**Product**
A vertical wall mural printer that runs on its own floor track.

**Who needs it**
Mural and sign contractors who print pictures straight onto walls in clients' buildings. Two people bring it by van, set it up and run it.

**Picture**
- At least 1.7 m high and 2.0 m wide from one track setting
- Four colours, 6 m² an hour
- Adjoining areas of print register within 0.2 mm
- Touch-dry when the machine leaves, on plaster, tile, glass or wood
- 0.4 kg of ink aboard

**Site**
- Indoors, with building dust
- Floor up to 10 mm out of level along the track
- Distance to the wall varies by up to 100 mm
- Stops before it strikes a step in the wall
- Works under a 3.0 m ceiling
- Passes an 800 x 2,000 mm doorway, partly dismantled if need be
- Track sections no longer than 1.8 m
- At most 75 kg with track
- The idle machine can be pushed by hand without wearing its drive

**Power and safety**
- 230 V single phase, IEC 60320 C14 inlet, at most 250 W
- A picture survives a 20 minute power cut
- Nothing falls when power fails or the emergency stop is pressed
- Stands a 10° tilt in every working position (IEC 62368-1)

**Operation**
- Touch screen, with keyboard and mouse stored aboard

**Business**
- 200 a year
- Works cost 4,000 euro, sale price about 8,000 euro
- The maker is a light machine builder with general machining, fabrication and assembly, and regional suppliers for castings, mouldings, profiles, coatings, electronics and automation parts

# The design

**What the wall and the van demand**

Three motions are needed: along the wall, up it, and toward it. I size for 50 kg on the wheels and 6.5 kg on the lift, or 64 N. Both are estimates until the first machine is weighed.

A head as wide as the picture would break the cost aim. One four-channel head therefore prints a 25.4 mm stripe, and the printer steps sideways. Ink that must dry on glass and tile calls for UV curing.

**A mast that climbs, steps and comes apart**

| Choice | Taken | Alternative | Why it loses |
|---|---|---|---|
| Lift drive | Toothed belt | 16 mm screw, 10 mm lead | 500 mm/s needs 3,000 rpm; a 2.2 m screw, simply supported, whirls near 400 rpm |
| Lift guide | V rollers in the mast's own slots | Two ground profile rails | Over 4 m of rail, jointed where the mast parts; too dear |
| Travel drive | Driven wheels | Rack along the track | Adds 3 m of rack, and a pitch error at the track joint would print |
| Mast | Two 40 x 40 uprights, 220 mm apart | One post | Drive pulley, belt and cable loop would hang outside; here they share a 180 mm gap |

The uprights stand one behind the other. Rungs tie them toward the wall, and a brace leaning 4.3° holds them along it. Mast and brace part about 1,670 mm above the floor. Dowels in the cores bring the uprights back into line.

A bare idler at the mast's top could draw in a hand. A bent sheet guard under the head of its screw therefore closes the nips, as another does at the lift pulley.

**Laying stripes that meet**

The travel stepper drives through a 10:1 gearbox and an 18 to 44 tooth belt, 24.4:1 in all. One full step moves 2π x 62.2 / (200 x 24.4) = 0.08 mm.

Rail sag could misplace a full 25.4 mm step by an estimated 0.25 mm, which misses the target. Four interlaced passes cut the step to 6.35 mm and its error to about 0.06 mm, but the first and fourth pass over a spot lie three steps apart, up to 0.19 mm out. Each step takes 1.5 s, because the mast sways at an estimated 3 Hz and must come to rest.

The head prints both ways. A stroke takes 2,000 / 500 = 4 s, so 1.92 m x 6.35 mm every 5.5 s gives 8 m²/h before ramps. The lamp sits above the nozzles. Its 60 mm window covers this stripe and the last, so ink laid going up is cured going down.

**Force at each axis**

| Axis | Needed | Available |
|---|---|---|
| Travel | 50 kg x 0.35 m/s² = 17.5 N, plus rolling drag | 0.37 N m x 24.4 x 0.9 / 0.062 m = 130 N |
| Lift | 64 N plus friction and acceleration | 0.9 N m x 3 x 0.9 / 0.0175 m = 140 N |
| Head slide | Friction of a 2.4 kg head | 0.16 N m x 2π / 0.002 m x 0.3 = 150 N |

With half the weight on the driven pair and friction of only 0.2, the wheels grip with 49 N. The lift brake holds 2 N m x 3 / 0.0175 m = 343 N.

Six rollers guide the carriage. Even with all 64 N acting 116 mm from the roller plane, the couple over their 100 mm height is 74 N, shared by two rollers. It acts along their axes, so their 45° flanks carry it. Jack screws preload the three on the wall side.

The head slide has two MGN12 rails and a Tr8x2 screw that locks itself. Its 150 mm stroke follows the wall.

**A track that levels and a chassis that rolls**

The rails are 56 x 25 mm channels in two 1,500 mm lengths. Twelve feet stand directly under them, each with 12 mm of adjustment. Castors move the track.

The axles stand 360 mm apart. A 272 mm wheelbase would stand a tilt of only 9.1° with the carriage at the top, 0.9° too little; 360 mm gives 9.1° x 360 / 272 = 12.0°.

Each 17 mm axle turns both its wheels together in two 6003 bearings. The tyres have about 1 mm each side in the channels. Turned until the tyres' sides meet the channel walls, about 221 mm from the middle, the printer would shift its extended nozzles 0.96 / 221 x 502 = 2.2 mm. The solid axles must keep it straight between passes, so this is the first thing to test. If they don't, the chassis must get rollers sprung against one channel's wall.

For pushing, a 75 mm auxiliary wheel drops 7.5 mm below the treads and lifts the driven side.

**Making 200 a year**

No large press or casting tool pays at this volume. Most pieces are therefore flat, bent or cut from stock bar.

| Pieces | Material | Process and what it asks |
|---|---|---|
| Rails | DC01 steel, 3.04 mm | Laser, bend, powder coat; open channels |
| Ties, cabinet, skirts, drawer, head cover, pulley and idler guards | 5052 | Laser, most of them bent; square flanges, corner reliefs |
| Brace, chain and travel switch brackets, auxiliary arm | DC01 steel | Laser, bend |
| Deck, carriage, slide and mast plates | 6061 | Laser; holes square to the face |
| Uprights, brace | 6063 | Extruded; core sized for M8 tapping |
| Bearing supports, motor mounts, head ends | 6061 | Milled; bored seats |
| Blocks, bars, angles | 6061; splice bars S235 | Sawn from stock sections, jig drilled |
| Axles | C45 | Sawn bar, keyways milled, seats ground |
| Hubs, spacers; rollers; auxiliary bush | 6061; acetal; brass | Turned |
| Tyres; wheel caps | Natural rubber; EPDM | Moulded; simple tools |
| Drip tray, nozzle guard, screw sleeve | PA12 | Powder printed; no tools |
| Two circuit boards | FR4 | Etched and placed |

Aluminium keeps the cabinet light: steel of the same gauge weighs 2.9 times as much.

Motors, gearboxes, drivers, guides, belts, print head, lamp, panel PC and battery are bought.

**Leads, ink and power cuts**

Three 5 mm cables rise from the cabinet and hang in a 40 x 20 mm chain between the uprights. Each is tied at both chain ends. Four 100 ml tanks ride on the carriage, so ink tubes bend only with the head slide. Self-sealing dampers hold back the ink.

A 25.6 V, 6 Ah battery stores 154 Wh. The stop button cuts the drivers and lamp and lets the lift brake close.

**Building and opening it**

Track first, then the deck, the axles with the travel belt already looped on, mast and brace. The carriage, complete with head and tanks, runs on from above before the mast top closes. Cabinet and electronics follow. For a doorway, the carriage is first run down to the bottom, since only the belt holds it up. Then the belt is slackened, the idler's screw is drawn and the idler taken out of the belt with its guard and spacer, one switch lead is unplugged, the screws at the mast and brace joints are loosened, and the upper mast lifts away.

**Check against the brief**

| Target | Verdict |
|---|---|
| 1.7 x 2.0 m picture | Met: 1.92 m high after 80 mm of curing run-out; 2.33 m of travel between switches |
| Four colours, 6 m²/h | Four channels; 8 m²/h calculated, to be tested |
| 0.2 mm register | Missed on these estimates: 0.19 mm from sag and 0.05 mm from sway make 0.24 mm, plus any turning in the rails; closer feet must cut the sag, and the result is to be tested |
| Touch-dry on all surfaces | To be tested |
| 0.4 kg ink | Met: four 100 ml tanks, 0.42 kg at about 1.05 kg/l |
| Indoor dust | To be tested; bearings are ordered as 2RS, slide blocks with end seals, but the cabinet's fan still needs a filter |
| 10 mm floor error | Met: 12 mm |
| 100 mm wall variation | Met: about 140 mm of the stroke is usable, since the drip tray reaches 11 mm past the drawn-in nozzles |
| Stop at a wall step | Missed sideways: both distance sensors stand 65 mm behind the head's leading edge, so one more must go ahead of it. Up and down they lead by 24 mm, or 48 ms at 500 mm/s, to react and brake in; to be tested |
| 3.0 m ceiling | Met: 2.66 m over the tank caps at full lift |
| 800 x 2,000 mm doorway | Met: 656 mm deep, about 1.67 m high when parted |
| 1.8 m track sections | Met: about 1.55 m with splices |
| 75 kg | Estimated at 68 kg with ink and cables; the 50 kg sized for here and about 18 kg of track make 68 kg; to be weighed with the missing belt guard. Two people lift about 25 kg each of the printer, and grips aren't in the model yet |
| Pushing by hand | Driven treads clear the floor while the wing nuts hold the auxiliary wheel down; their grip and the effort are to be tested |
| 230 V, C14, 250 W | Inlet met; power to be tested |
| 20 minute power cut | Met: 154 Wh / 250 W = 37 minutes before losses |
| Nothing falls | Met: brake holds 343 N against 64 N |
| 10° tilt | Met: 12.0° with the carriage at the top, about 17° parked |
| Screen, keyboard, mouse aboard | Met |
| 4,000 euro | Not costed, which leaves the 8,000 euro price open; suppliers' quotes must be added up before release. Served by one head, slot-guided rollers, bent rails and few tools |

One more need is missed: between its two pulleys the lift belt runs unguarded on the mast and can draw in a hand. Before release it must get a fixed guard, and the tilt sum must be repeated with its weight. Still to be worked out are a slot that lets the carriage's belt anchor pass but keeps fingers out, and the guard's joint where the mast parts. The model lacks this guard.

Two weak spots stay open until the buyer has been asked. The drawer leaves 116 mm of keyboard inside, so it is lifted out to type. The track rolls with only 2 mm under its pads.

design.py (build123d, millimetres) builds the pieces and their assembly, and ends with product, the parts list, where each made piece names the folder of its shop programs. Its other words: bodies: what moves as one, the first standing still; joins: how the copies of a body hold; joints: a tree, each at 0 in the pose drawn; stops: copies that meet at the end of a range; couples: gears, screws, belts and cables; cables: drawn only; order: each copy with the way it comes from, and how far; show: about six seconds of the product at work; slings: cloth or cord fast to two bodies; yearly: how many are made in a year; spec: the ratings, loads, sizes and flows of such a product; drives: what moves each axis; tools: tool points with their payload; unit: two parts of one bought reducer or screw. Part 1 of 5:

FILE: design.py
"""Vertical wall mural printer on its floor track: x runs along the wall, y toward it, z up."""
import math
from collections import defaultdict
from contextlib import contextmanager

from build123d import *


X, Y, Z = Vector(1, 0, 0), Vector(0, 1, 0), Vector(0, 0, 1)
O, BOTH, CUT = Vector(0, 0, 0), (-1, 1), Mode.SUBTRACT

# ---- Stock and standards
THIN, MEDIUM, STOUT = 1.52, 1.9, 3.04  # sheet gauges
BEND_R = {THIN: 1.6, MEDIUM: 2.5, STOUT: 4}
EDGE_BREAK = 0.3  # brushed onto the cut edges of pieces that are too large to tumble
PLATE_5, PLATE_6, PLATE_8, PLATE_10, PLATE_13, PLATE_16 = 4.76, 6.35, 7.94, 9.53, 12.7, 15.88
PITCH = {3: 0.5, 4: 0.7, 5: 0.8, 6: 1, 8: 1.25}
TAP_DRILL = {3: 2.5, 4: 3.3, 5: 4.2, 6: 5, 8: 6.8}
CLEAR = {3: 3.4, 4: 4.5, 5: 5.5, 6: 6.6, 8: 9}
CAP_HEAD = {3: (5.5, 2.5), 4: (7, 3), 5: (8.5, 4), 6: (10, 5), 8: (13, 6)}  # ISO 4762: head, key
BUTTON_HEAD = {3: (5.7, 2), 4: (7.6, 2.5), 5: (9.5, 3), 6: (10.5, 4)}  # ISO 7380: head, key
SUNK_HEAD = 2.24  # ISO 10642: head over thread
NUT = {5: (8, 4.7), 6: (10, 5.2), 8: (13, 6.8)}  # ISO 4032: across flats, height
THIN_NUT = (8, 13, 4)  # ISO 4035: thread, across flats, height
WASHER = {5: (5.3, 10, 1), 6: (6.4, 12, 1.6), 8: (8.4, 16, 1.6)}  # ISO 7089
LARGE_WASHER = {5: (5.3, 15, 2), 6: (6.6, 22, 2)}  # DIN 7349, ISO 7094
CORE_PIN, RUNG_PIN, DATUM_PIN, PIN_FIT = (8, 40), (8, 14), (3, 10), 0.02  # ISO 2338; holes are reamed so much under or over
CLINCH = {4: (5.4, 7.9, 2), 5: (6.4, 8.7, 2)}  # hole, body, height
STANDOFF_D, STANDOFF_L, BOARD_T = 4.2, 10, 1.6
AXLE_BEARING, ROLLER_BEARING = (17, 22.8, 35, 10), (8, 12.5, 22, 7)  # 6003, 608: bore, inner ring, outside, width
BELT_PITCH, BELT_W, BELT_BACK, BELT_LINE = 5, 15, 1.7, 0.57  # HTD 5M
PULLEY_HUB, PULLEY_FLANGE, PULLEY_L, PULLEY_SCREW, PULLEY_MID = 14, 1.5, 34, 5, 24
# Steppers, the NEMA 23 and 24 with their gearboxes: frame, length, hole square, pilot, shaft, shaft length
NEMA_23, NEMA_24, NEMA_17 = (60, 140, 47.14, 38.1, 14, 31), (60, 185, 47.14, 38.1, 14, 31), (42, 60, 31, 22, 8, 205)
SET_SCREW_AT, GEAR_KEY_AT = 7.5, 18  # a pulley's set screw and key from the gearbox's face
PILOT_PLAY, LEAD_IN, BEARING_LIP, FOOT_THREAD, CORE_THREAD, CORE_SEAT = 0.1, 0.5, 2, 14, 24, 25

# ---- Track
RUN_Z = 62
TIE_Z, TIE_W, TIE_H, TIE_L, TIE_SCREW = RUN_Z - STOUT, 56, 18, 556, 15
TIE_X = (-462, 333, 496, 1149, 1824)  # clear of the lowered auxiliary wheel
RAIL_L, RAIL_W, RAIL_H, RAIL_HOLE = 1500, 56, 25, 4.8
RAIL_JOINT_X, RAIL_END_HOLES = 414, (12, 42)
GAUGE, MID_Y = 500, 282
FOOT_BLOCK, FOOT_L, END_FOOT_X = (40, PLATE_16, 25.4), 55, -996  # a foot screws out by 12 and keeps 9 of thread
STOP_L, STOP_W, STOP_H, STOP_Z = 31.75, 44.45, 30, 82
STOP_SCREW, STOP_SCREW_Z, STOP_BUFFER_Z = 8, 75, 84
CASTOR_Y, CASTOR_D, CASTOR_HOLE = 165, 40, (16.5, 17)

# ---- Chassis
WIDTH, DECK_W, DECK_L, DECK_Z = 360, 448, 560, 198  # the first is the cabinet's
WHEEL_D, WHEEL_W, WHEELBASE = 125, 48, 360
HUB_D, HUB_L, HUB_RIM, HUB_WEB, HUB_BOSS = 91, 44, 3.5, 6, 30
TRIM_D, TRIM_RIM, TRIM_SPOKES, CAP_D, CAP_H = 90, 5, 5, 32, 9.5
TYRE_SQUASH = 0.3  # under the printer's weight
AXLE_Z = RUN_Z + WHEEL_D / 2 - TYRE_SQUASH
WHEEL_IN = (GAUGE - WHEEL_W) / 2  # from the middle of the axle
SUPPORT_OUT, SUPPORT_W, SUPPORT_DROP, SUPPORT_SCREW = 219.5, 52, 52, 16
SUPPORT_H = DECK_Z - PLATE_8 - AXLE_Z
BEARING_IN, BEARING_SEAT = SUPPORT_OUT - PLATE_16, AXLE_BEARING[2] - 0.02  # 35 N7
AXLE_D, AXLE_END, AXLE_CHAMFER, AXLE_TUBE = AXLE_BEARING[0], 269, 0.3, (22.225, 2.381)
WHEEL_SPACER = (17.5, 22, WHEEL_IN - BEARING_IN - AXLE_BEARING[3])
PULLEY_IN = BEARING_IN - WHEEL_SPACER[2] - PULLEY_L
END_SWITCH, END_SWITCH_SCREW = Vector(16, 0, 19), 6  # from a support's inner face and ahead of its axle
KEY, KEY_L = (5, 3), 20  # DIN 6885: width, depth in the shaft
WHEEL_KEY_AT, PULLEY_KEY_AT = 240, PULLEY_IN + PULLEY_L / 2
HUB_KEYWAY = AXLE_D / 2 + 2.3
MOTOR_TEETH, AXLE_TEETH, TRAVEL_GEARING = 18, 44, 10
TRAVEL_MOTOR = Vector(10, MID_Y - PULLEY_IN - PULLEY_SCREW + SET_SCREW_AT, 145)  # middle of its face, for a belt of 100 teeth
TRAVEL_MOUNT_SCREW = 34
SKIRT_Z, SKIRT_SCREW, SKIRT_FLANGE, SKIRT_HOLES_Y = 104, (0, 40), 22, (-150, 50, 150)
AUX_WHEEL, AUX_D, AUX_W, AUX_BUSH_D, AUX_DROP = Vector(285, 313, 120), 75, 24, 12, 28
AUX_X, AUX_Y, AUX_CHEEK = 225, 300, 26

# ---- Mast
MAST_X, MAST_Y, MAST_SPAN = -22, 430, 220  # the carriage passes the cabinet with the 25 that ISO 13854 asks for a finger
PROFILE, SLOT_W, SLOT_VEE, SLOT_LIP, SLOT_ROOM, SLOT_FLOOR = 40, 8.2, 1.5, 2.5, 21, 6  # 40 x 40, slot 8
LOWER_L, UPPER_L = 1470, 940
FRONT_Y, REAR_Y = MAST_Y - MAST_SPAN / 2, MAST_Y + MAST_SPAN / 2
MAST_LEFT, MAST_RIGHT = MAST_X - PROFILE / 2, MAST_X + PROFILE / 2
JOINT_Z, TOP_Z = DECK_Z + LOWER_L, DECK_Z + LOWER_L + UPPER_L
CROSS_Z, CROSS_H, CROSS_ROWS = (650, 1250, 2160), 50, (-13, 13)
JOINT_H, JOINT_ROWS, JOINT_PIN = 130, (-50, -20, 20, 50), -6
TOP_H, TOP_ROWS = 80, (-22, 22)
SPLICE_L, SPLICE_W, SPLICE_SCREWS = 130, 15.88, (-50, -15, 15, 50)
ANGLE_LEG, ANGLE_HOLES = 76.2, (30, 62)
BRACE_LEAN, BRACE_TOP_Z, BRACE_UPPER_L, BRACE_LOWER_L = 4.3, 2070, 405, 1468
BRACE_UP = Vector(-math.sin(math.radians(BRACE_LEAN)), 0, math.cos(math.radians(BRACE_LEAN)))
BRACE_TOP = Vector(MAST_RIGHT + PROFILE / 2 + 0.5, REAR_Y, BRACE_TOP_Z)
BRACE_HEAD, BRACE_HEAD_H = Vector(MAST_RIGHT, REAR_Y - PROFILE / 2, 1907), 56
BRACE_FOOT, BRACE_FOOT_ROWS, BRACE_FOOT_HOLES = Vector(145, REAR_Y - PROFILE / 2, DECK_Z), (24, 56), ((-24, -18, 0), (4, -18, 0))
STAY_Z, STAY_HOLE_X = 1040, 28
LIFT_TEETH, LIFT_GEARING, BELT_X, BELT_Y, IDLER_Z = 22, 3, -33, MAST_Y + 35, 2495
LIFT_STROKE, OVERRUN = 2030, (20, 10)  # between the buffers; the switches trip so far before them, and 2,000 remain
LIFT_MOTOR = Vector(BELT_X + PULLEY_MID - PULLEY_SCREW + SET_SCREW_AT, BELT_Y, DECK_Z + 38)
PULLEY_GUARD, PULLEY_GUARD_SIZE, PULLEY_GUARD_HOLES = Vector(BELT_X - 15, BELT_Y, 0), (28, 47, 62), ((-10, -11, 0), (-10, 11, 0))
LIFT_MOUNT_SCREW = 15
IDLER_W, TENSION_SCREWS, TENSION_TRAVEL, TENSION_TOP, TENSION_BLOCK_Z = 20, (14, 57), 12, 85, TOP_Z - 14
IDLER_GUARD_SIZE = (24.5, 45.5, 24, 22)  # depth, width, reach below and above the idler's axis
BLOCK_L, BLOCK_SCREW, JACK_HEIGHT = 30, 9, 8
BUFFER_D, BUFFER_H, BUFFER_OUT, BUFFER_ROWS = 20, 15, 22, (22, 50)
BUFFER_ANGLE, BUFFER_STUD = (63.5, 31.75), 12
SWITCH_L, LIFT_SWITCH_L, LIFT_SWITCH_LEAD, SWITCH_HOLE, SWITCH_GAP = 45, 22, 18, 12.3, 4
MAST_PLUG = (7.5, 7, 40)  # in the upper switch's lead
CHAIN_W, CHAIN_T, CHAIN_R, CHAIN_LINK, CHAIN_TAB = 40, 20, 28, 25, (12, 32)
CHAIN_BEND = Vector(MAST_X - 2, FRONT_Y + PROFILE / 2 + 1 + CHAIN_T / 2 + CHAIN_R, 270)
CHAIN_RISE = 50 * CHAIN_LINK
HEAD_CABLE_D, CHAIN_LANE, CHAIN_TAB_L = 5, 8, CHAIN_TAB[1] + 9
COMB_T, COMB_NECK, CHAIN_TIE = 2.5, 4, (3.6, 1)  # each end link has a tooth for each cable, and a tie round both
BUNDLE = (Vector(102, 300, 1230), Vector(52, 342, 1440), Vector(24, 348, 1592))  # the head's cables, from the cabinet to the chain
CABLE_TIES = [BUNDLE[0] + (BUNDLE[1] - BUNDLE[0]) * share for share in (0.1, 0.9)]

# ---- Carriage, from the middle of its plate's mast side
CARRIAGE = Vector(MAST_LEFT - 10, MAST_Y, RUN_Z + 300)
CARRIAGE_Y, CARRIAGE_H, EAR_Y, EAR_TOP = (-164, 186), 140, (-110, -20), 240
ROLLER_D, ROLLER_W, ROLLER_LAND, ROLLER_ROWS = 34, 12, 6.2, (-50, 0, 50)
ROLLER_Y = (MAST_SPAN + PROFILE + ROLLER_D) / 2 - SLOT_VEE - (SLOT_W - ROLLER_LAND) / 2
ROLLER_X = MAST_X - CARRIAGE.X
BAR_W, BAR_ROWS, PRELOAD_HOLE, JACK_ROWS, JACK_Y = 19.05, (-25, 25), 7.5, (-22, 22), 166
ROLLER_SPACER_L = ROLLER_X - ROLLER_BEARING[3] / 2 - PLATE_16
IDLER_SPACER_L = BELT_X - IDLER_W / 2 - (MAST_LEFT - PLATE_5)
ANCHOR_W, ANCHOR_T, ANCHOR_L, ANCHOR_ROWS, CLAMP_ROWS, CLAMP_SIZE, CLAMP_HOLE = 41.275, 25.4, 120, (-15, 15), (-40, 40), (34, 40), (12, 12.5)
SLOT_COVER_L = (1395, 813)  # from the mast's joint to each buffer's slot nut
CLAMP_GROOVE = (3.2, 2)  # takes a belt tooth: width, depth
CHAIN_END = CHAIN_BEND + Vector(0, CHAIN_R, CHAIN_LINK)
CHAIN_BRACKET_Y = 19
GUIDE_Z, GUIDE_Y, GUIDE_L, GUIDE_W, GUIDE_H, GUIDE_PITCH = 45, 69, 220, 12, 13, 25  # MGN12
GUIDE_BLOCK_L, GUIDE_BLOCK_Y, GUIDE_HOLES, HEAD_STROKE = 45.4, 45, 20, 150
SLIDE_MOTOR, SLIDE_MOUNT_ROWS, SLIDE_SWITCH_Z = Vector(-56, -87, 0), (-42, 14), -38
CABLE_HOLE, GROMMET_HOLE = Vector(0, -48, 108), 24
TANKS, TANK_SIZE, TANK_PITCH, TANK_NECK, INK_TAP_L = Vector(-PLATE_8, -65, 160), (30, 60, 85), 35, 6, 24
HOLDER_L, HOLDER_W, HOLDER_H, HOLDER_HOLES = 158, 90, 92, (33, (26, 70))

# ---- Head, from the rear edge of its slide plate
HEAD = CARRIAGE + Vector(-PLATE_8 - GUIDE_H, -50, 0)
HEAD_L, HEAD_W, HEAD_H, HEAD_ROWS = 250, 120, 124, (-24, 24)
HEAD_X = -PLATE_5 - HEAD_W / 2
NUT_X = CARRIAGE.X + SLIDE_MOTOR.X - HEAD.X - HEAD_X
NUT_D, NUT_CIRCLE, NUT_FLANGE = 10.2, 16, 3.5
SCREW_SLEEVE, SLEEVE_SCREW = (11, 14, 164), 13
NOSE, NOSE_OUT, HEAD_FLANGE, HEAD_BODY, HEAD_HOLES = 44, 4, 4, 40, ((0, 31), (-14, -31), (14, -31))
HEAD_PINS = ((0, 0, -31), (14, 0, 31))
GUARD_SIZE, GUARD_HOLES = (78, 88, NOSE_OUT + 1), (58, 66)
HOSE_GROOVE_W, HOSE_GROOVE_DEPTH = 8, 2.5  # takes the head cap's spigot with a 4 x 6 hose on it
DAMPER_X, DAMPER_L, STRIPE, PASSES = (-15, -5, 5, 15), 45, 25.4, 4
SENSOR_X, SENSOR_SCREW, SENSOR_BACK, SENSOR_UP = 44, 8, 42, 24
LAMP_SIZE, LAMP_HOLES, LAMP_X = (70, 110, 36), (30, 60), -STRIPE / 2  # its window spans the stripe in hand and the one before
LAMP_Y, LEAD_HOLE_Y = HEAD_L - LAMP_SIZE[1] / 2, 105
CABLE_INLET, TUBE_INLET, HEAD_GLAND_HOLE = (24, 40), (-26, 34), 25.3
HEAD_BOARD, HEAD_BOARD_Y, BOARD_INSET = (120, 100), 130, 5
DRIP_SIZE, DRIP_WALL, DRIP_REACH, DRIP_HOLES = (70, 226, 14), 2, 11, ((42, -47, 0), (42, 15, 0))  # it reaches past the drawn-in nozzles
DRIP_AT = Vector(HEAD.X + HEAD_X, HEAD.Y + HEAD_L + NOSE_OUT + DRIP_REACH - DRIP_SIZE[1] / 2, DECK_Z)

# ---- Cabinet, heights from the deck
CABINET_D, BAND_H, LIP_Z, LIP_H, SLOPE, BACK_H = 240, 62, 785, 45, 25, 915
JAMB_Y, JAMB_W, FOOT_FLANGE, FOOT_HOLES_Y = 21, 35, 22, (45, 110, 195)
SLOPE_UP = Vector(0, math.cos(math.radians(SLOPE)), math.sin(math.radians(SLOPE)))
DOOR_GAP, DOOR_D, DOOR_SWING = 2, 17, 105
CHECK_DOOR, CHECK_WALL = Vector(20, THIN, 725), Vector(-WIDTH / 2, 45, 725)  # studs of the door's check cord
DOOR_PAD, DOOR_PADS = (20, 27), ((-160, THIN, 250), (-160, THIN, 640))
HINGE_X, HINGE_Y, HINGE_Z, HINGE_POST, HINGE_ROWS = 171, 8, (170, 660), -17, (-12, 12)
LOCK_AT, LOCK_SIZE, LOCK_BODY, LOCK_DROP = Vector(-116, 0, 446), (28, 84), (21, 74), 26
LOCK_SCREWS = (-18, -46)
BEZEL, DISPLAY, PC_BODY, PC_HOLES = (300, 250, 5), (230, 178), (270, 215, 36), (244, 90)
BEZEL_STEP, PILOT_LIGHTS = (254, 204, 1.2), ((98, 95), (110, 95))
GASKET_T, GASKET_GAP = 3, 2  # under the bezel
WINDOW_Y, WINDOW_Z = (29, 227), (748, 815)
DRAWER_Y, DRAWER_Z, DRAWER_SPAN = sum(WINDOW_Y) / 2, 762, 190
RUNNER_L, RUNNER_H, RUNNER_T, RUNNER_X, RUNNER_HOLES = 310, 17, 10, -140, (30, 250)
TRAY_OUT, TRAY_STROKE, TRAY_L, TRAY_TOP = 140, 210, 330, 14
TRAY_LIP = 10
CRADLE_FLOOR, CRADLE_SCREW = WINDOW_Z[0] + 2 - DRAWER_Z, (60, 14)
PANEL_Y, PANEL_W, PANEL_Z, PANEL_SPACER = CABINET_D - THIN - 10 - MEDIUM, 280, (130, 720), 10
PANEL_STUDS = [(side * 128, z) for side in BOTH for z in (142, 708)]
# Units on the electronics plate: middle x, z and width, height, depth
SUPPLY, MOTOR_CONVERTER, PC_CONVERTER = (-68, 275, 115, 215, 30), (70, 245, 97, 159, 38), (70, 365, 74, 50, 30)
SHUNT = (70, 502, 74, 40, 25)
TRAVEL_DRIVER, LIFT_DRIVER, SLIDE_DRIVER = (-100, 600, 34, 104, 76), (-50, 600, 34, 104, 76), (-14, 600, 22, 72, 55)
MOUNTING_RAIL_Z, MOUNTING_RAIL_L = 445, 240
CONTACTOR, TERMINALS = (60, 45, 62, 4), (-50, 100, 44, 12)  # x, width, depth, poles
MAIN_BOARD, MAIN_BOARD_AT = (110, 140), (70, 600)
BATTERY_AT, BATTERY_SIZE, STRAP_FOOT, STRAP_GAP, PAD_T = Vector(-40, 175, 0), (151, 65, 94), 24, 2.8, 4
# Fittings of the right wall as y, z
FAN_AT, STOP_BUTTON_AT, BUTTONS_AT, INLET_AT = (110, 330), (202, 858), ((120, 832), (150, 832)), (110, 90)
BREAKER_AT = (110, 190)
FAN_HOLES, INLET_CUT, INLET_SCREWS = 71.5, (28, 48), 40
GLAND_HOLE = 16.2
SIDE_GLAND_AT, DECK_GROMMET_AT = (170, 35), Vector(90, 195)
BACK_GLANDS = {"head power": (86, 850), "head data": (112, 850), "slide motor": (112, 822), "lift motor": (110, 60), "switches": (75, 60)}
EARTH_AT, BOND_AT, DOOR_EARTH_AT, DECK_EARTH_AT = (150, 100), (150, 66), (120, 110), (95, 90, 0)
CLIP_BORE, CLIP_W, CLIP_WALL, CLIP_TAB, CLIP_SCREW = 6, 9, 1.5, 1, 11  # DIN 3016
CLIPS_AT = (DECK_GROMMET_AT + Y * 100, Vector(0, 400))  # they hold the travel switches' leads up under the deck


def pulley_r(teeth):
    """The radius over the teeth of an HTD pulley."""
    return teeth * BELT_PITCH / (2 * math.pi) - BELT_LINE


def roof(y):
    """The console's height at a depth y."""
    return LIP_Z + LIP_H + y * math.tan(math.radians(SLOPE))


def on_brace(z):
    """The middle of the brace's front slot at a height z."""
    return BRACE_TOP + BRACE_UP * ((z - BRACE_TOP_Z) / BRACE_UP.Z) - Y * (PROFILE / 2)


def about(size, middle=0):
    return middle - size / 2, middle + size / 2


def grid(a, b=None):
    """The corners of a hole rectangle about its middle."""
    return [(i * a / 2, j * (b or a) / 2) for i in BOTH for j in BOTH]


def moved(origin, spots):
    return [Vector(origin) + Vector(spot) for spot in spots]


# ---- Hole patterns that two pieces share
ANCHOR_Y = BELT_Y - MAST_Y + pulley_r(LIFT_TEETH) + BELT_BACK + ANCHOR_T / 2
SUPPORT_HOLES = {i: [(i * WHEELBASE / 2 + k * SUPPORT_SCREW, MID_Y + j * (SUPPORT_OUT - PLATE_16 / 2), 0) for j in BOTH for k in BOTH] for i in BOTH}
TRAVEL_MOUNT_HOLES = [(TRAVEL_MOTOR.X + k * TRAVEL_MOUNT_SCREW, TRAVEL_MOTOR.Y - PLATE_13 / 2, 0) for k in BOTH]
LIFT_MOUNT_HOLES = [(LIFT_MOTOR.X - PLATE_13 / 2, BELT_Y + k * LIFT_MOUNT_SCREW, 0) for k in BOTH]
SKIRT_HOLES = [(side * (DECK_W / 2 - SKIRT_FLANGE + 9), MID_Y + side * y, 0) for side in BOTH for y in SKIRT_HOLES_Y]
CABINET_HOLES = [(side * (WIDTH / 2 - FOOT_FLANGE + 9), y, 0) for side in BOTH for y in FOOT_HOLES_Y]
ANGLES = [((MAST_LEFT, FRONT_Y, 0), -X), ((MAST_RIGHT, FRONT_Y, 0), X), ((MAST_RIGHT, REAR_Y, 0), X), ((AUX_X, AUX_Y, 0), -X)]
ANGLE_DECK_HOLES = [Vector(corner) + way * at for corner, way in ANGLES for at in ANGLE_HOLES]
CLIP_HOLES = moved(X * CLIP_SCREW, CLIPS_AT)
STRAP_HOLES = [(k * (BATTERY_SIZE[0] / 2 + STRAP_FOOT - 9), 0, 0) for k in BOTH]
GUIDE_SCREWS = [(-PLATE_8, GUIDE_Y + k * GUIDE_PITCH, side * GUIDE_Z) for side in BOTH for k in (-4, -1, 1, 4)]
GUIDE_PINS = [(0, GUIDE_Y + k * 80, GUIDE_Z - (GUIDE_W + DATUM_PIN[0]) / 2) for k in BOTH]  # the upper rail rests on them
STOP_REACH = (GUIDE_BLOCK_L + CAP_HEAD[5][0]) / 2
SLIDE_STOPS = [(-PLATE_8, HEAD.Y - MAST_Y + GUIDE_BLOCK_Y + y, GUIDE_Z + 11) for y in (-STOP_REACH, HEAD_STROKE + STOP_REACH)]
BAR_SCREWS = [(-PLATE_8, side * ROLLER_Y, z) for side in BOTH for z in BAR_ROWS]
JACK_SCREWS = [(-PLATE_8, JACK_Y, z + k * BLOCK_SCREW) for z in JACK_ROWS for k in BOTH]
ANCHOR_SCREWS = [(-PLATE_8, ANCHOR_Y, z) for z in ANCHOR_ROWS]
SLIDE_MOUNT_SCREWS = [(0, SLIDE_MOTOR.Y + PLATE_13 / 2, z) for z in SLIDE_MOUNT_ROWS]
CHAIN_BRACKET = Vector(0, CHAIN_END.Y + CHAIN_T / 2 - MAST_Y, CHAIN_END.Z + CHAIN_LINK - CARRIAGE.Z)
HOLDER_SCREWS = [(0, k * HOLDER_HOLES[0], z) for k in BOTH for z in HOLDER_HOLES[1]]
LID_SCREWS = [(-HOLDER_L / 2 + k * TANK_PITCH, HOLDER_W / 2, HOLDER_H - 12) for k in BOTH]
BLOCK_SCREWS = [(-PLATE_5, GUIDE_BLOCK_Y + y, side * GUIDE_Z + z) for side in BOTH for y, z in grid(GUIDE_HOLES)]
END_PLATE_SCREWS = [(0, y, z) for y in (PLATE_10 / 2, HEAD_L - PLATE_10 / 2) for z in HEAD_ROWS]
HEAD_BOARD_HOLES = grid(*(size - 2 * BOARD_INSET for size in HEAD_BOARD))
MAIN_BOARD_HOLES = grid(*(size - 2 * BOARD_INSET for size in MAIN_BOARD))
NUT_HOLES = grid(NUT_CIRCLE / math.sqrt(2))
SENSOR_SEATS = ((0, 1, LAMP_SIZE[2]), (0, -1, 0), (SENSOR_X, 1, 0))  # x, side, height over the cover: upper sensor, lower sensor, pointer
SEAT_COVER_X = {-1: about(2 * SENSOR_SCREW), 1: (-SENSOR_X - SENSOR_SCREW, *about(2 * SENSOR_SCREW, SENSOR_X))}
LAMP_TOP_HOLES = [(k * SENSOR_SCREW - LAMP_X, (LAMP_SIZE[1] - PLATE_10) / 2, LAMP_SIZE[2]) for k in BOTH]
REAR_COVER_X = {side: [-SENSOR_X, SENSOR_X] for side in BOTH}
UNIT_HOLES = {unit: [(k * (unit[2] / 2 - 15), k * (unit[3] / 2 - 15)) for k in BOTH] for unit in (SUPPLY, MOTOR_CONVERTER, PC_CONVERTER, SHUNT)}
UNIT_SCREWS = [(unit[0] + x, unit[1] + z) for unit, holes in UNIT_HOLES.items() for x, z in holes]
DRIVER_SCREWS = [(x, z + k * (h / 2 + 6)) for x, z, _, h, _ in (TRAVEL_DRIVER, LIFT_DRIVER, SLIDE_DRIVER) for k in BOTH]
MOUNTING_RAIL_SCREWS = [(k * (MOUNTING_RAIL_L / 2 - 12), MOUNTING_RAIL_Z) for k in BOTH]
STAY_SCREWS = [(MAST_RIGHT + STAY_HOLE_X, CABINET_D, STAY_Z - DECK_Z + z) for z in CROSS_ROWS]
CRADLE_HOLES = {side: [(side * WIDTH / 2, k * CRADLE_SCREW[0], CRADLE_FLOOR - side * CRADLE_SCREW[1]) for k in BOTH] for side in BOTH}


# ---- Features: each works on the part that is being built
def facing(at, out=Z, x=None):
    """A place whose z points along out."""
    return Location(Plane(Vector(at), x_dir=x or (Y if abs(out.X) > 0.9 else X), z_dir=out))


def block(xs, ys, zs, mode=Mode.ADD):
    with Locations(tuple(sum(span) / 2 for span in (xs, ys, zs))):
        Box(*(abs(b - a) for a, b in (xs, ys, zs)), mode=mode)


def boss(spots, out, d, height, mode=Mode.ADD):
    with Locations(*[facing(spot, out) for spot in spots]):
        Cylinder(d / 2, height, align=(Align.CENTER, Align.CENTER, Align.MIN), mode=mode)


def drill(spots, out, d, depth):
    """Holes into the face that looks along out; at a thread's major diameter they are tapped through."""
    boss(spots, -out, d, depth, CUT)


def tap(spots, out, m, depth):
    """Blind threads, drilled three pitches deeper."""
    drill(spots, out, m, depth)
    drill(spots, out, TAP_DRILL[m], depth + 3 * PITCH[m])


def countersink(spots, out, m, depth, hole=None):
    drill(spots, out, hole or CLEAR[m], depth)
    with Locations(*[facing(spot, -out) for spot in spots]):
        Cone(SUNK_HEAD * m / 2, m / 2, (SUNK_HEAD - 1) * m / 2, align=(Align.CENTER, Align.CENTER, Align.MIN), mode=CUT)


def outline(plane, corners):
    """A sketch through the corners (u, v) or (u, v, radius)."""
    with BuildSketch(plane) as sketch:
        Polygon(*[corner[:2] for corner in corners], align=None)
        for corner in corners:
            if len(corner) > 2 and corner[2]:
                fillet(sketch.vertices().sort_by_distance(corner[:2])[0], corner[2])
    return sketch.sketch


def panel(us, vs, r=0):
    return [(us[0], vs[0], r), (us[1], vs[0], r), (us[1], vs[1], r), (us[0], vs[1], r)]


def prism(plane, corners, span, mode=Mode.ADD):
    """The outline extruded over a span of the plane's normal."""
    extrude(outline(plane.offset(span[0]), corners), span[1] - span[0], dir=plane.z_dir, mode=mode)


def slots(plane, spots, length, width, span, angle=0, mode=CUT):
    with BuildSketch(plane.offset(span[0])) as sketch:
        with Locations(*spots):
            SlotOverall(length, width, rotation=angle)
    extrude(sketch.sketch, span[1] - span[0], dir=plane.z_dir, mode=mode)


def turned(profile, mode=Mode.ADD):
    """The profile (radius, z) revolved about z."""
    revolve(outline(Plane.XZ, profile), Axis.Z, mode=mode)


def bent(path, t):
    """The corners of a bent sheet's section; the metal lies left of the path."""
    points = [Vector(p) for p in path]
    ways = [(b - a).normalized() for a, b in zip(points, points[1:])]
    near, far = [], []
    for point, before, after in zip(points, ways[:1] + ways, ways + ways[-1:]):
        turn = round(before.cross(after).Z, 6)
        other = point + Z.cross(before + after) * (t / (1 + before.dot(after)))
        near.append((point.X, point.Y, turn and BEND_R[t] + t * (turn > 0)))
        far.append((other.X, other.Y, turn and BEND_R[t] + t * (turn < 0)))
    return near + far[::-1]


def flange(start, end, wall, toward, length, t, relief=0):
    """A square flange along an outside edge; wall is the way in which the sheet runs on from it."""
    plane = Plane(Vector(start), x_dir=toward, z_dir=toward.cross(wall))
    low, high = sorted((0, (Vector(end) - Vector(start)).dot(plane.z_dir)))
    root = BEND_R[t] + t + (1 if relief else 0)
    prism(plane, panel((0, t), (0, root)), (low - relief, high + relief), CUT)
    prism(plane, bent([(0, root + 1), (0, 0), (length, 0)], t), (low, high))


def pan(plane, width, length, depth, t):
    """A sheet with four flanges along the plane's normal, relieved at its corners."""
    relief = BEND_R[t] + t + 1
    prism(plane, panel(about(width), about(length)), (0, t))
    for out, along, reach, run in ((plane.x_dir, plane.y_dir, width, length), (plane.y_dir, plane.x_dir, length, width)):
        for side in BOTH:
            middle, half = plane.origin + out * (side * reach / 2), along * (run / 2 - relief)
            flange(middle - half, middle + half, out * -side, plane.z_dir, depth, t, relief)


def break_edges(part, size):
    """Chamfers a sheet's cut edges on both its sides, all but the round holes; at size 0 it stays as the laser leaves it."""
    if size:
        *rest, front, back = part.faces().sort_by(SortBy.AREA)
        sides, rims = [front, back], []
        for side in sides:
            for rim in side.edges():
                other = next(face for face in rest + sides if face != side and rim in face.edges())
                if side.normal_at(rim @ 0.5).dot(other.normal_at(rim @ 0.5)) < 0.99:
                    rims.append(rim)
                elif other not in sides:
                    sides.append(other)
        chamfer([rim for rim in rims if not rim.is_closed], size)


# ---- Track
def make_rail(side, edge):
    """The channel left (-1) or right (1) of the track's joint."""
    half = RAIL_W / 2
    ends = [side * x for hole in RAIL_END_HOLES for x in (hole, RAIL_L - hole)]
    feet = [x - RAIL_JOINT_X + k * TIE_SCREW for x in (END_FOOT_X, *TIE_X) if side * (x - RAIL_JOINT_X) > 0 for k in BOTH]
    with BuildPart() as part:
        prism(Plane.YZ, bent([(-half, RAIL_H), (-half, 0), (half, 0), (half, RAIL_H)], STOUT), about(RAIL_L, side * RAIL_L / 2))
        countersink([(x, 0, STOUT) for x in ends + feet], Z, 4, STOUT, RAIL_HOLE)
        drill([(side * (RAIL_L - STOP_L / 2) + k * STOP_SCREW, half, STOP_SCREW_Z - TIE_Z) for k in BOTH], Y, CLEAR[5], RAIL_W)
        break_edges(part, edge)
    return part.part


def make_left_rail(edge=EDGE_BREAK):
    return make_rail(-1, edge)


def make_right_rail(edge=EDGE_BREAK):
    return make_rail(1, edge)


def make_rail_tie(edge=EDGE_BREAK):
    with BuildPart() as part:
        prism(Plane.XZ, bent([(TIE_W / 2, -TIE_H), (TIE_W / 2, 0), (-TIE_W / 2, 0), (-TIE_W / 2, -TIE_H)], MEDIUM), about(TIE_L))
        drill(grid(2 * TIE_SCREW, GAUGE), Z, CLEAR[4], MEDIUM)
        drill([(k * CASTOR_HOLE[0], side * CASTOR_Y + k * CASTOR_HOLE[1]) for side in BOTH for k in BOTH], Z, CLEAR[5], MEDIUM)
        break_edges(part, edge)
    return part.part


def make_rail_splice():
    with BuildPart() as part:
        prism(Plane.XY, panel(about(2 * RAIL_END_HOLES[1] + 18), about(RAIL_W - 16), 3), (-PLATE_8, 0))
        drill([(side * x, 0) for side in BOTH for x in RAIL_END_HOLES], Z, 4, PLATE_8)
    return part.part


def make_foot_block():
    """The nut of a rail's two screws and of the levelling foot under them."""
    length, width, height = FOOT_BLOCK
    with BuildPart() as part:
        block(about(length), about(width), (-height, 0))
        drill([O], Z, 8, height)
        tap([X * (k * TIE_SCREW) for k in BOTH], Z, 4, 15)
    return part.part


def make_end_stop():
    """y = 0 lies on the rail's inner wall; either end takes the buffer."""
    with BuildPart() as part:
        block(about(STOP_L), (0, STOP_W), about(STOP_H))
        drill([(STOP_L / 2, (GAUGE - RAIL_W + PLATE_16) / 2 - SUPPORT_OUT, STOP_BUFFER_Z - STOP_Z)], X, 6, STOP_L)
        tap([(k * STOP_SCREW, 0, STOP_SCREW_Z - STOP_Z) for k in BOTH], -Y, 5, 12)
    return part.part


# ---- Chassis
def make_base_plate(edge=EDGE_BREAK):
    through = (-PLATE_8, 0)
    with BuildPart() as part:
        prism(Plane.XY, panel(about(DECK_W), (0, DECK_L), 3), through)
        prism(Plane.XY, panel((-154, -80), (356, 472), 8), through, CUT)  # saves weight
        drill([DECK_GROMMET_AT], Z, GROMMET_HOLE, PLATE_8)
        slots(Plane.XY, [(x, 50) for x in range(-90, 91, 20)], 60, 10, through, 90)  # air leaves the cabinet here
        slots(Plane.XY, TRAVEL_MOUNT_HOLES, CLEAR[6] + 6, CLEAR[6], through)  # belt tension
        countersink(SUPPORT_HOLES[-1] + SUPPORT_HOLES[1], Z, 6, PLATE_8)
        drill([(MAST_X, FRONT_Y), (MAST_X, REAR_Y)], Z, CLEAR[8], PLATE_8)
        drill(LIFT_MOUNT_HOLES, Z, CLEAR[6], PLATE_8)
        drill(ANGLE_DECK_HOLES + moved(BRACE_FOOT - Z * DECK_Z, BRACE_FOOT_HOLES), Z, 6, PLATE_8)
        drill([*CABINET_HOLES, *moved(BATTERY_AT, STRAP_HOLES), DECK_EARTH_AT], Z, 5, PLATE_8)
        drill(SKIRT_HOLES + CLIP_HOLES + moved(DRIP_AT - Z * DECK_Z, DRIP_HOLES) + moved(PULLEY_GUARD, PULLEY_GUARD_HOLES), Z, 4, PLATE_8)
        break_edges(part, edge)
    return part.part


def make_axle_support():
    """The axle runs along z, outward from the bearing's seat; the deck lies at +y, and the lower end meets the track's buffers."""
    seat, width = BEARING_SEAT, AXLE_BEARING[3]
    half, lip = SUPPORT_W / 2, seat / 2 - BEARING_LIP
    with BuildPart() as part:
        prism(Plane.XY, [(-half, -SUPPORT_DROP, 1), (half, -SUPPORT_DROP, 1), (half, SUPPORT_H, 1), (-half, SUPPORT_H, 1)], (0, PLATE_16))
        turned([(0, 0), (seat / 2 + LEAD_IN, 0), (seat / 2, LEAD_IN), (seat / 2, width), (lip, width), (lip, PLATE_16), (0, PLATE_16)], CUT)
        tap([(k * SUPPORT_SCREW, SUPPORT_H, PLATE_16 / 2) for k in BOTH], Y, 6, FOOT_THREAD)
        drill([SKIRT_SCREW, *[(k * END_SWITCH_SCREW, STOP_BUFFER_Z - AXLE_Z) for k in BOTH]], -Z, 4, PLATE_16)
    return part.part


def make_switch_bracket():
    """x = 0 lies on the support, and the switch looks along z."""
    with BuildPart() as part:
        prism(Plane.XZ, bent([(END_SWITCH.X + 12, END_SWITCH.Z), (0, END_SWITCH.Z), (0, -END_SWITCH_SCREW - 7)], MEDIUM), about(22))
        drill([Z * (k * END_SWITCH_SCREW) for k in BOTH], -X, CLEAR[4], MEDIUM)
        drill([END_SWITCH], Z, SWITCH_HOLE, MEDIUM)
    return part.part


def axle_profile():
    """The axle as (radius, z): k5 for the bearings, and a sliding fit for the wheels."""
    seats = [(AXLE_D - 0.03, AXLE_END), (AXLE_D - 0.03, SUPPORT_OUT + 1), (AXLE_D + 0.01, SUPPORT_OUT)]
    return [(d / 2, side * z) for side in BOTH for d, z in seats[::-side]]


def axle_keyways():
    return [-WHEEL_KEY_AT, PULLEY_KEY_AT, WHEEL_KEY_AT]


def make_axle():
    width, depth = KEY
    with BuildPart() as part:
        turned([(0, -AXLE_END), *axle_profile(), (0, AXLE_END)])
        chamfer([part.edges().sort_by(Axis.Z)[k] for k in (0, -1)], AXLE_CHAMFER)
        slots(Plane.YZ, [(0, at) for at in axle_keyways()], KEY_L, width, (AXLE_D / 2 - depth, AXLE_D), 90)
        for side in BOTH:
            tap([Z * (side * AXLE_END)], Z * side, 6, FOOT_THREAD)
    return part.part


def axle_tube(front):
    """The wheels' screws clamp hubs, spacers, inner rings and this tube into one stack on the axle."""
    d, wall = AXLE_TUBE
    with BuildPart() as part:
        turned(panel((d / 2 - wall, d / 2), (-BEARING_IN, front)))
    return part.part


def make_axle_tube():
    return axle_tube(BEARING_IN)


def make_drive_axle_tube():
    return axle_tube(PULLEY_IN)


def make_wheel_spacer():
    return sleeve(*WHEEL_SPACER)


def make_wheel_hub():
    bore, rim = AXLE_D / 2, HUB_D / 2
    with BuildPart() as part:
        turned([(bore + LEAD_IN, 0), (rim - LEAD_IN, 0), (rim, LEAD_IN), (rim, HUB_L - LEAD_IN), (rim - LEAD_IN, HUB_L), (bore, HUB_L), (bore, LEAD_IN)])
        turned(panel((HUB_BOSS / 2, rim - HUB_RIM), (HUB_WEB, HUB_L)), CUT)
        block((0, HUB_KEYWAY), about(KEY[0]), (0, HUB_L), CUT)
    return part.part


def make_tyre():
    rim = HUB_D / 2
    with BuildPart() as part:
        turned([(rim, LEAD_IN), (rim - LEAD_IN, 0), (WHEEL_D / 2, 0, 5), (WHEEL_D / 2, WHEEL_W, 5), (rim, WHEEL_W, 1.5), (rim, HUB_L), (rim - LEAD_IN, HUB_L), (rim, HUB_L - LEAD_IN)])
    return part.part


def make_wheel_trim():
    """The wheel's spoked face."""
    with BuildPart() as part:
        with BuildSketch() as face:
            Circle(TRIM_D / 2)
            Circle(TRIM_D / 2 - TRIM_RIM, mode=CUT)
            with PolarLocations(22, TRIM_SPOKES):
                Rectangle(40, 18)
            Circle(CAP_D / 2 + 3)
            fillet([v for v in face.vertices() if Vector(v).length < TRIM_D / 2 - 1], 1.2)
            with PolarLocations(30, TRIM_SPOKES):
                SlotOverall(20, 5, mode=CUT)
            Circle(CLEAR[6] / 2, mode=CUT)
        extrude(amount=MEDIUM)
    return part.part


CAP_DOME = [(CAP_D / 2, 0), (CAP_D / 2 - 0.3, CAP_H, 5), (0, CAP_H)]


def make_wheel_cap():
    """A soft moulded shell; its socket is stretched by 6% over the head of the wheel's screw."""
    grip, wall, mouth = CAP_HEAD[6][0] / 2 - 0.3, 1.3, LARGE_WASHER[6][2]
    ceiling, rim = CAP_H - wall, CAP_D / 2 - wall
    with BuildPart() as part:
        turned([*CAP_DOME, (0, ceiling), (grip - 0.06, ceiling, 0.4), (grip, mouth + 0.8), (grip + 0.5, mouth), (grip + 1.3, mouth),
                (grip + 1.4, ceiling, 0.5), (rim - 0.3, ceiling, 5 - wall), (rim, 0)])
    return part.part


def pilot_seat(pilot):
    r = (pilot + PILOT_PLAY) / 2
    turned([(0, 0), (r + LEAD_IN, 0), (r, LEAD_IN), (r, PLATE_13), (0, PLATE_13)], CUT)


def gearbox_mount(size, height, screw):
    """The gearbox's axis is z, and the deck lies at y = -height."""
    frame, _, square, pilot, _, _ = size
    top = frame / 2 + 2
    half = max(top, screw + 8)
    with BuildPart() as part:
        prism(Plane.XY, [(-half, -height, 1), (half, -height, 1), (half, top, 8), (-half, top, 8)], (0, PLATE_13))
        pilot_seat(pilot)
        drill(grid(square), -Z, 5, PLATE_13)
        tap([(k * screw, -height, PLATE_13 / 2) for k in BOTH], -Y, 6, FOOT_THREAD)
        drill([(0, top, SET_SCREW_AT)], Y, CLEAR[6], top)  # way to the pulley's set screw
    return part.part


def make_travel_motor_mount():
    return gearbox_mount(NEMA_23, DECK_Z - PLATE_8 - TRAVEL_MOTOR.Z, TRAVEL_MOUNT_SCREW)


def make_end_skirt(edge=EDGE_BREAK):
    with BuildPart() as part:
        prism(Plane.XY, panel(about(DECK_W), (SKIRT_Z - AXLE_Z, SUPPORT_H - 0.5), 2), (0, THIN))
        drill([(side * WHEELBASE / 2, 0) for side in BOTH], -Z, WHEEL_SPACER[1] + 3, THIN)
        drill([(side * WHEELBASE / 2, SKIRT_SCREW[1]) for side in BOTH], -Z, CLEAR[4] + 0.6, THIN)
        break_edges(part, edge)
    return part.part


def make_side_skirt(edge=EDGE_BREAK):
    with BuildPart() as part:
        prism(Plane.XZ, bent([(0, SKIRT_Z - DECK_Z + PLATE_8), (0, 0), (-SKIRT_FLANGE, 0)], THIN), about(2 * SUPPORT_OUT - 1))
        for side in BOTH:
            block((-SKIRT_FLANGE, -16), (side * (BEARING_IN - 2), side * SUPPORT_OUT), (-THIN, 0), CUT)
        drill([(9 - SKIRT_FLANGE, y) for y in SKIRT_HOLES_Y], Z, CLEAR[4], THIN)
        break_edges(part, edge)
    return part.part


def make_drip_tray():
    """A seamless basin; its screws stand in ears outside it."""
    width, length, height = DRIP_SIZE
    with BuildPart() as part:
        prism(Plane.XY, panel(about(width), about(length), 6), (0, height))
        slots(Plane.XY, moved(X * -7, DRIP_HOLES), 30, 16, (0, 2 * DRIP_WALL), mode=Mode.ADD)
        prism(Plane.XY, panel(about(width - 2 * DRIP_WALL), about(length - 2 * DRIP_WALL), 6 - DRIP_WALL), (DRIP_WALL, height), CUT)
        drill(DRIP_HOLES, -Z, CLEAR[4], 2 * DRIP_WALL)
    return part.part


def make_foot_angle():
    with BuildPart() as part:
        prism(Plane.XZ, [(0, 0), (ANGLE_LEG, 0), (ANGLE_LEG, PLATE_6), (PLATE_6, PLATE_6), (PLATE_6, ANGLE_LEG), (0, ANGLE_LEG)], about(PROFILE))
        drill([X * at for at in ANGLE_HOLES], -Z, CLEAR[6], PLATE_6)
        drill([Z * at for at in ANGLE_HOLES], -X, CLEAR[6], PLATE_6)
    return part.part


def make_auxiliary_arm():
    reach, axle, top = AUX_WHEEL.X - AUX_X, AUX_WHEEL.Z - DECK_Z, ANGLE_HOLES[1] + AUX_DROP + 12
    outer = AUX_CHEEK + STOUT
    with BuildPart() as part:
        prism(Plane.XY, bent([(reach + 14, outer), (0, outer), (0, -18)], STOUT), (axle - 14, top))
        prism(Plane.XZ, [(0, axle - 14), (reach + 14, axle - 14, 12), (reach + 14, axle + 10, 12), (22, 0, 20), (22, top, 4), (0, top)], about(100), Mode.INTERSECT)
        slots(Plane.YZ, [(0, (sum(ANGLE_HOLES) + AUX_DROP) / 2)], ANGLE_HOLES[1] - ANGLE_HOLES[0] + AUX_DROP + 6, CLEAR[6], (0, STOUT), 90)
        drill([(reach, outer, axle)], Y, CLEAR[8], STOUT)
    return part.part


def sleeve(bore, outside, length):
    with BuildPart() as part:
        boss([O], Z, outside, length)
        drill([O], -Z, bore, length)
    return part.part


def make_auxiliary_bush():
    return sleeve(8.2, AUX_BUSH_D - 0.1, 2 * (AUX_Y + AUX_CHEEK - AUX_WHEEL.Y))


# ---- Mast
def profile_section():
    """The mast profile's outline and its corner hollows."""
    face, mouth, room = PROFILE / 2, SLOT_W / 2, SLOT_ROOM / 2
    slot = [(face, mouth + SLOT_VEE), (face - SLOT_VEE, mouth), (face - SLOT_LIP, mouth), (face - SLOT_LIP, room), (room + 1.2, room), (SLOT_FLOOR, SLOT_FLOOR - 1.2)]
    side = [(u, -v, 0) for u, v in slot] + [(u, v, 0) for u, v in slot[::-1]] + [(face, face, 2)]
    hollow = panel((room + 1.6, face - 1.6), (room + 1.6, face - 1.6), 0.5)
    turns = ((1, 0), (0, 1), (-1, 0), (0, -1))
    sides, hollows = ([[(u * c - v * s, u * s + v * c, r) for u, v, r in shape] for c, s in turns] for shape in (side, hollow))
    return sum(sides, []), hollows


def mast_profile(length):
    shape, hollows = profile_section()
    prism(Plane.XY, shape, (0, length))
    for hollow in hollows:
        prism(Plane.XY, hollow, (0, length), CUT)
    drill([O], -Z, TAP_DRILL[8], length)


def break_top_end(part):
    chamfer([rim for rim in part.faces().sort_by(Axis.Z)[-1].edges() if not rim.is_closed], EDGE_BREAK)


def make_lower_upright():
    with BuildPart() as part:
        mast_profile(LOWER_L)
        drill([O], -Z, 8, CORE_THREAD)
        drill([Z * LOWER_L], Z, CORE_PIN[0] - PIN_FIT, CORE_SEAT)
    return part.part


def make_upper_upright():
    with BuildPart() as part:
        mast_profile(UPPER_L)
        drill([O], -Z, CORE_PIN[0] + PIN_FIT, CORE_SEAT)
        break_top_end(part)
    return part.part


def make_lower_brace():
    with BuildPart() as part:
        mast_profile(BRACE_LOWER_L)
    return part.part


def make_upper_brace():
    with BuildPart() as part:
        mast_profile(BRACE_UPPER_L)
        break_top_end(part)
    return part.part


def make_splice_bar():
    with BuildPart() as part:
        block(about(SPLICE_L), about(SPLICE_W), (-PLATE_6, 0))
        drill([X * at for at in SPLICE_SCREWS], Z, 6, PLATE_6)
    return part.part


def mast_holes(rows):
    return [(0, side * MAST_SPAN / 2, z) for side in BOTH for z in rows]


def rung(height, rows, pin=0):
    """A plate across both uprights; its two dowels enter their slots and set the span."""
    prism(Plane.YZ, panel(about(MAST_SPAN + PROFILE), about(height), 3), (0, PLATE_5))
    drill(mast_holes(rows), -X, CLEAR[6], PLATE_5)
    drill(mast_holes([pin]), -X, RUNG_PIN[0] - PIN_FIT, PLATE_5)


def make_cross_plate():
    with BuildPart() as part:
        rung(CROSS_H, CROSS_ROWS)
    return part.part

def make_joint_plate():
    with BuildPart() as part:
        rung(JOINT_H, JOINT_ROWS, JOINT_PIN)
        prism(Plane.YZ, panel(about(MAST_SPAN - PROFILE - 10), about(JOINT_H - 50), 12), (0, PLATE_5), CUT)
    return part.part


def make_top_plate():
    middle = Vector(0, BELT_Y - MAST_Y, TOP_H / 2 - TOP_Z)
    with BuildPart() as part:
        rung(TOP_H, TOP_ROWS)
        drill(moved(middle, [(0, k * TENSION_SCREWS[0], IDLER_Z + TENSION_SCREWS[1]) for k in BOTH]), -X, CLEAR[5], PLATE_5)
        drill(moved(middle, [(0, k * BLOCK_SCREW, TENSION_BLOCK_Z) for k in BOTH]), -X, CLEAR[4], PLATE_5)
    return part.part


def make_tension_plate():
    """The idler's axis is z; the pull screw enters at +y."""
    with BuildPart() as part:
        prism(Plane.XY, [(-24, -20, 12), (24, -20, 12), (24, TENSION_TOP, 3), (-24, TENSION_TOP, 3)], (0, PLATE_10))
        slots(Plane.XY, [(k * TENSION_SCREWS[0], TENSION_SCREWS[1]) for k in BOTH], CLEAR[5] + TENSION_TRAVEL, CLEAR[5], (0, PLATE_10), 90)
        drill([O], -Z, 8, PLATE_10)
        tap([(0, TENSION_TOP, PLATE_10 / 2)], Y, 5, 18)
    return part.part


def screw_block(hole, height):
    """It stands on z = 0; the adjusting screw runs along y."""
    with BuildPart() as part:
        block(about(BLOCK_L), about(PLATE_13), (0, PLATE_16))
        drill([(0, PLATE_13 / 2, height)], Y, hole, PLATE_13)
        tap([X * (k * BLOCK_SCREW) for k in BOTH], -Z, 4, 10)
    return part.part


def make_tension_block():
    return screw_block(CLEAR[5], PLATE_10 / 2)


def make_jack_block():
    return screw_block(5, JACK_HEIGHT)


def make_idler_spacer():
    return sleeve(8.2, 12, IDLER_SPACER_L)


def make_lift_motor_mount():
    return gearbox_mount(NEMA_24, LIFT_MOTOR.Z - DECK_Z, LIFT_MOUNT_SCREW)


def make_brace_head():
    with BuildPart() as part:
        prism(Plane.XY, bent([(0, PROFILE - 4), (0, -STOUT), (44, -STOUT)], STOUT), about(BRACE_HEAD_H))
        drill([(0, PROFILE / 2, z) for z in CROSS_ROWS], -X, CLEAR[6], STOUT)
        drill([on_brace(BRACE_HEAD.Z + z) - BRACE_HEAD for z in CROSS_ROWS], Y, CLEAR[6], STOUT)
    return part.part


def make_brace_foot():
    with BuildPart() as part:
        prism(Plane.YZ, bent([(-38, 0), (0, 0), (0, BRACE_FOOT_ROWS[1] + 14)], STOUT), about(68))
        drill(BRACE_FOOT_HOLES, -Z, CLEAR[6], STOUT)
        drill([on_brace(DECK_Z + z) - BRACE_FOOT for z in BRACE_FOOT_ROWS], Y, CLEAR[6], STOUT)
    return part.part


def make_mast_stay():
    reach = FRONT_Y - CABINET_D
    with BuildPart() as part:
        prism(Plane.XY, bent([(0, reach + 16), (0, 0), (STAY_HOLE_X + 12, 0)], STOUT), about(CROSS_H))
        slots(Plane.YZ, [(reach, z) for z in CROSS_ROWS], CLEAR[6] + 6, CLEAR[6], (0, STOUT))  # the mast is set plumb in these
        drill([(STAY_HOLE_X, 0, z) for z in CROSS_ROWS], -Y, CLEAR[5], STOUT)
    return part.part


def make_buffer_bracket():
    """Stock angle: x = 0 lies on the mast, and the buffer stands on z = 0."""
    (leg, reach), t = BUFFER_ANGLE, PLATE_5
    with BuildPart() as part:
        prism(Plane.XZ, [(0, 0), (reach, 0), (reach, t), (t, t), (t, leg), (0, leg)], about(BUFFER_D + 10))
        drill([Z * z for z in BUFFER_ROWS], -X, CLEAR[6], t)
        drill([X * BUFFER_OUT], -Z, CLEAR[6], t)
    return part.part


def make_switch_plate():
    """On the rear upright; its switch, at the origin, sees the side of the passing belt anchor."""
    slot = MAST_SPAN / 2 - ANCHOR_Y
    with BuildPart() as part:
        prism(Plane.YZ, [(-13, -13, 5), (slot + 16, -CROSS_H / 2, 3), (slot + 16, CROSS_H / 2, 3), (-13, 13, 5)], (0, PLATE_5))
        drill([(0, slot, z) for z in CROSS_ROWS], -X, CLEAR[6], PLATE_5)
        drill([O], -X, SWITCH_HOLE, PLATE_5)
    return part.part


def make_pulley_guard():
    """It keeps fingers out of the lift pulley's nips; its roof lies between the belt's strands."""
    (depth, width, height), relief = PULLEY_GUARD_SIZE, BEND_R[THIN] + THIN + 1
    half, tongue = width / 2, pulley_r(LIFT_TEETH) - 4
    with BuildPart() as part:
        block((0, THIN), about(width), (0, height))
        flange((0, -tongue, height), (0, tongue, height), -Z, X, depth, THIN, half)
        flange((THIN, relief - half, 0), (THIN, half - relief, 0), Z, -X, 19, THIN, relief)
        for side in BOTH:
            flange((0, side * half, relief), (0, side * half, height - relief), Y * -side, X, depth, THIN)
        drill(PULLEY_GUARD_HOLES, -Z, CLEAR[4], THIN)
    return part.part


def make_idler_guard():
    """x = 0 lies on the end of the idler's core; its floor lies between the belt's strands."""
    (depth, width, below, above), relief = IDLER_GUARD_SIZE, BEND_R[THIN] + THIN + 1
    half, tongue = width / 2, pulley_r(LIFT_TEETH) - 4
    with BuildPart() as part:
        block((0, THIN), about(width), (-below, above))
        flange((THIN, -tongue, -below), (THIN, tongue, -below), Z, -X, depth, THIN, half)
        for side in BOTH:
            flange((THIN, side * half, relief - below), (THIN, side * half, above), Y * -side, -X, depth, THIN)
        drill([O], -X, CLEAR[8], THIN)
    return part.part


# ---- Carriage
def make_carriage_plate(edge=EDGE_BREAK):
    (front, rear), top, through = CARRIAGE_Y, CARRIAGE_H / 2, (-PLATE_8, 0)
    with BuildPart() as part:
        prism(Plane.YZ, [(front, -top, 5), (rear, -top, 5), (rear, top, 5), (EAR_Y[1], top, 8), (EAR_Y[1], EAR_TOP, 5),
                         (EAR_Y[0], EAR_TOP, 5), (EAR_Y[0], top, 8), (front, top, 5)], through)
        for ys in ((-66, -20), (82, 126)):
            prism(Plane.YZ, panel(ys, about(56), 8), through, CUT)
        drill([CABLE_HOLE], X, GROMMET_HOLE, PLATE_8)
        prism(Plane.YZ, panel(about(44, TANKS.Y), (136, EAR_TOP - 16), 8), through, CUT)
        drill(GUIDE_PINS, X, DATUM_PIN[0] - PIN_FIT, PLATE_8)
        drill(BAR_SCREWS[:2] + ANCHOR_SCREWS, -X, CLEAR[5], PLATE_8)
        drill(SLIDE_MOUNT_SCREWS, X, CLEAR[5], PLATE_8)
        drill(JACK_SCREWS, -X, CLEAR[4], PLATE_8)
        drill(GUIDE_SCREWS, -X, 3, PLATE_8)
        drill(SLIDE_STOPS + BAR_SCREWS[2:], -X, 5, PLATE_8)
        drill(moved(TANKS, HOLDER_SCREWS), -X, 4, PLATE_8)
        drill(moved(CHAIN_BRACKET, [(0, CHAIN_BRACKET_Y, z) for z in CHAIN_TAB]), X, 4, PLATE_8)
        break_edges(part, edge)
    return part.part


def roller_bar(hole):
    with BuildPart() as part:
        block((0, PLATE_16), about(BAR_W), about(CARRIAGE_H))
        drill([Z * z for z in ROLLER_ROWS], -X, 8, PLATE_16)
        drill([Z * z for z in BAR_ROWS], -X, hole, PLATE_16)
    return part.part


def make_roller_bar():
    return roller_bar(5)


def make_preload_bar():
    """The jack screws shift it on its wide holes; a key reaches its screws between the rollers, with the head in place."""
    return roller_bar(PRELOAD_HOLE)


def roller_tread():
    """The roller's outside as (radius, z): flanks at 45 degrees, as at the slot's mouth."""
    edge = ROLLER_D / 2 - (ROLLER_W - ROLLER_LAND) / 2
    return [(edge, ROLLER_W / 2), (ROLLER_D / 2, ROLLER_LAND / 2), (ROLLER_D / 2, -ROLLER_LAND / 2), (edge, -ROLLER_W / 2)]


def roller_seat():
    """The roller's inside as (radius, z): the bearing snaps past a bead into a tight seat, against a shoulder."""
    seat, bead, half, mouth = ROLLER_BEARING[2] / 2 - 0.04, ROLLER_BEARING[2] / 2 - 0.3, ROLLER_BEARING[3] / 2, ROLLER_W / 2
    return [(seat + 0.4, mouth), (bead, mouth - 1.3), (bead, half + 0.6), (seat, half), (seat, -half), (9.5, -half), (9.5, -mouth)]


def make_roller():
    with BuildPart() as part:
        turned(roller_tread() + roller_seat()[::-1])
    return part.part


def make_roller_spacer():
    return sleeve(8.2, 12, ROLLER_SPACER_L)


def make_belt_anchor():
    with BuildPart() as part:
        block((0, ANCHOR_W), about(ANCHOR_T), about(ANCHOR_L))
        tap([Z * z for z in ANCHOR_ROWS], -X, 5, 10)
        tap([(BELT_X - CARRIAGE.X + x, -ANCHOR_T / 2, row + z) for row in CLAMP_ROWS for x, z in grid(2 * CLAMP_HOLE[0], 2 * CLAMP_HOLE[1])], -Y, 4, 10)
    return part.part


def clamp_grooves():
    return [(0, k * BELT_PITCH) for k in range(-3, 4)]


def make_belt_clamp():
    """Its grooves, in the face z = 0, take seven teeth of one belt end."""
    with BuildPart() as part:
        prism(Plane.XY, panel(about(CLAMP_SIZE[0]), about(CLAMP_SIZE[1]), 2), (0, PLATE_6))
        slots(Plane.XY, clamp_grooves(), BELT_W + CLAMP_GROOVE[0], CLAMP_GROOVE[0], (0, CLAMP_GROOVE[1]))
        drill(grid(2 * CLAMP_HOLE[0], 2 * CLAMP_HOLE[1]), -Z, CLEAR[4], PLATE_6)
    return part.part


def make_chain_bracket():
    middle = CHAIN_END.X - CARRIAGE.X
    with BuildPart() as part:
        prism(Plane.XY, bent([(0, CHAIN_BRACKET_Y + 8), (0, 0), (middle + 14, 0)], MEDIUM), (2, CHAIN_TAB[1] + 10))
        drill([(0, CHAIN_BRACKET_Y, z) for z in CHAIN_TAB], -X, CLEAR[4], MEDIUM)
        drill([(middle, 0, z) for z in CHAIN_TAB], -Y, CLINCH[4][0], MEDIUM)
    return part.part


def make_slide_motor_mount():
    """The screw runs along z; the carriage plate lies at +x, and +y is down."""
    frame, _, square, pilot, _, _ = NEMA_17
    root, low = -PLATE_8 - SLIDE_MOTOR.X, 14 - SLIDE_SWITCH_Z
    with BuildPart() as part:
        prism(Plane.XY, [(-frame / 2 - 2, -frame / 2 - 2, 5), (root, -frame / 2 - 2, 1), (root, low, 1), (-frame / 2 - 2, low, 12)], (0, PLATE_13))
        pilot_seat(pilot)
        drill(grid(square), -Z, CLEAR[3], PLATE_13)
        drill([Y * -SLIDE_SWITCH_Z], -Z, SWITCH_HOLE, PLATE_13)
        tap([(root, -z, PLATE_13 / 2) for z in SLIDE_MOUNT_ROWS], X, 5, 10)
    return part.part


def tank_spots():
    return [(-HOLDER_L / 2 + (k - 1.5) * TANK_PITCH, 0, 0) for k in range(4)]
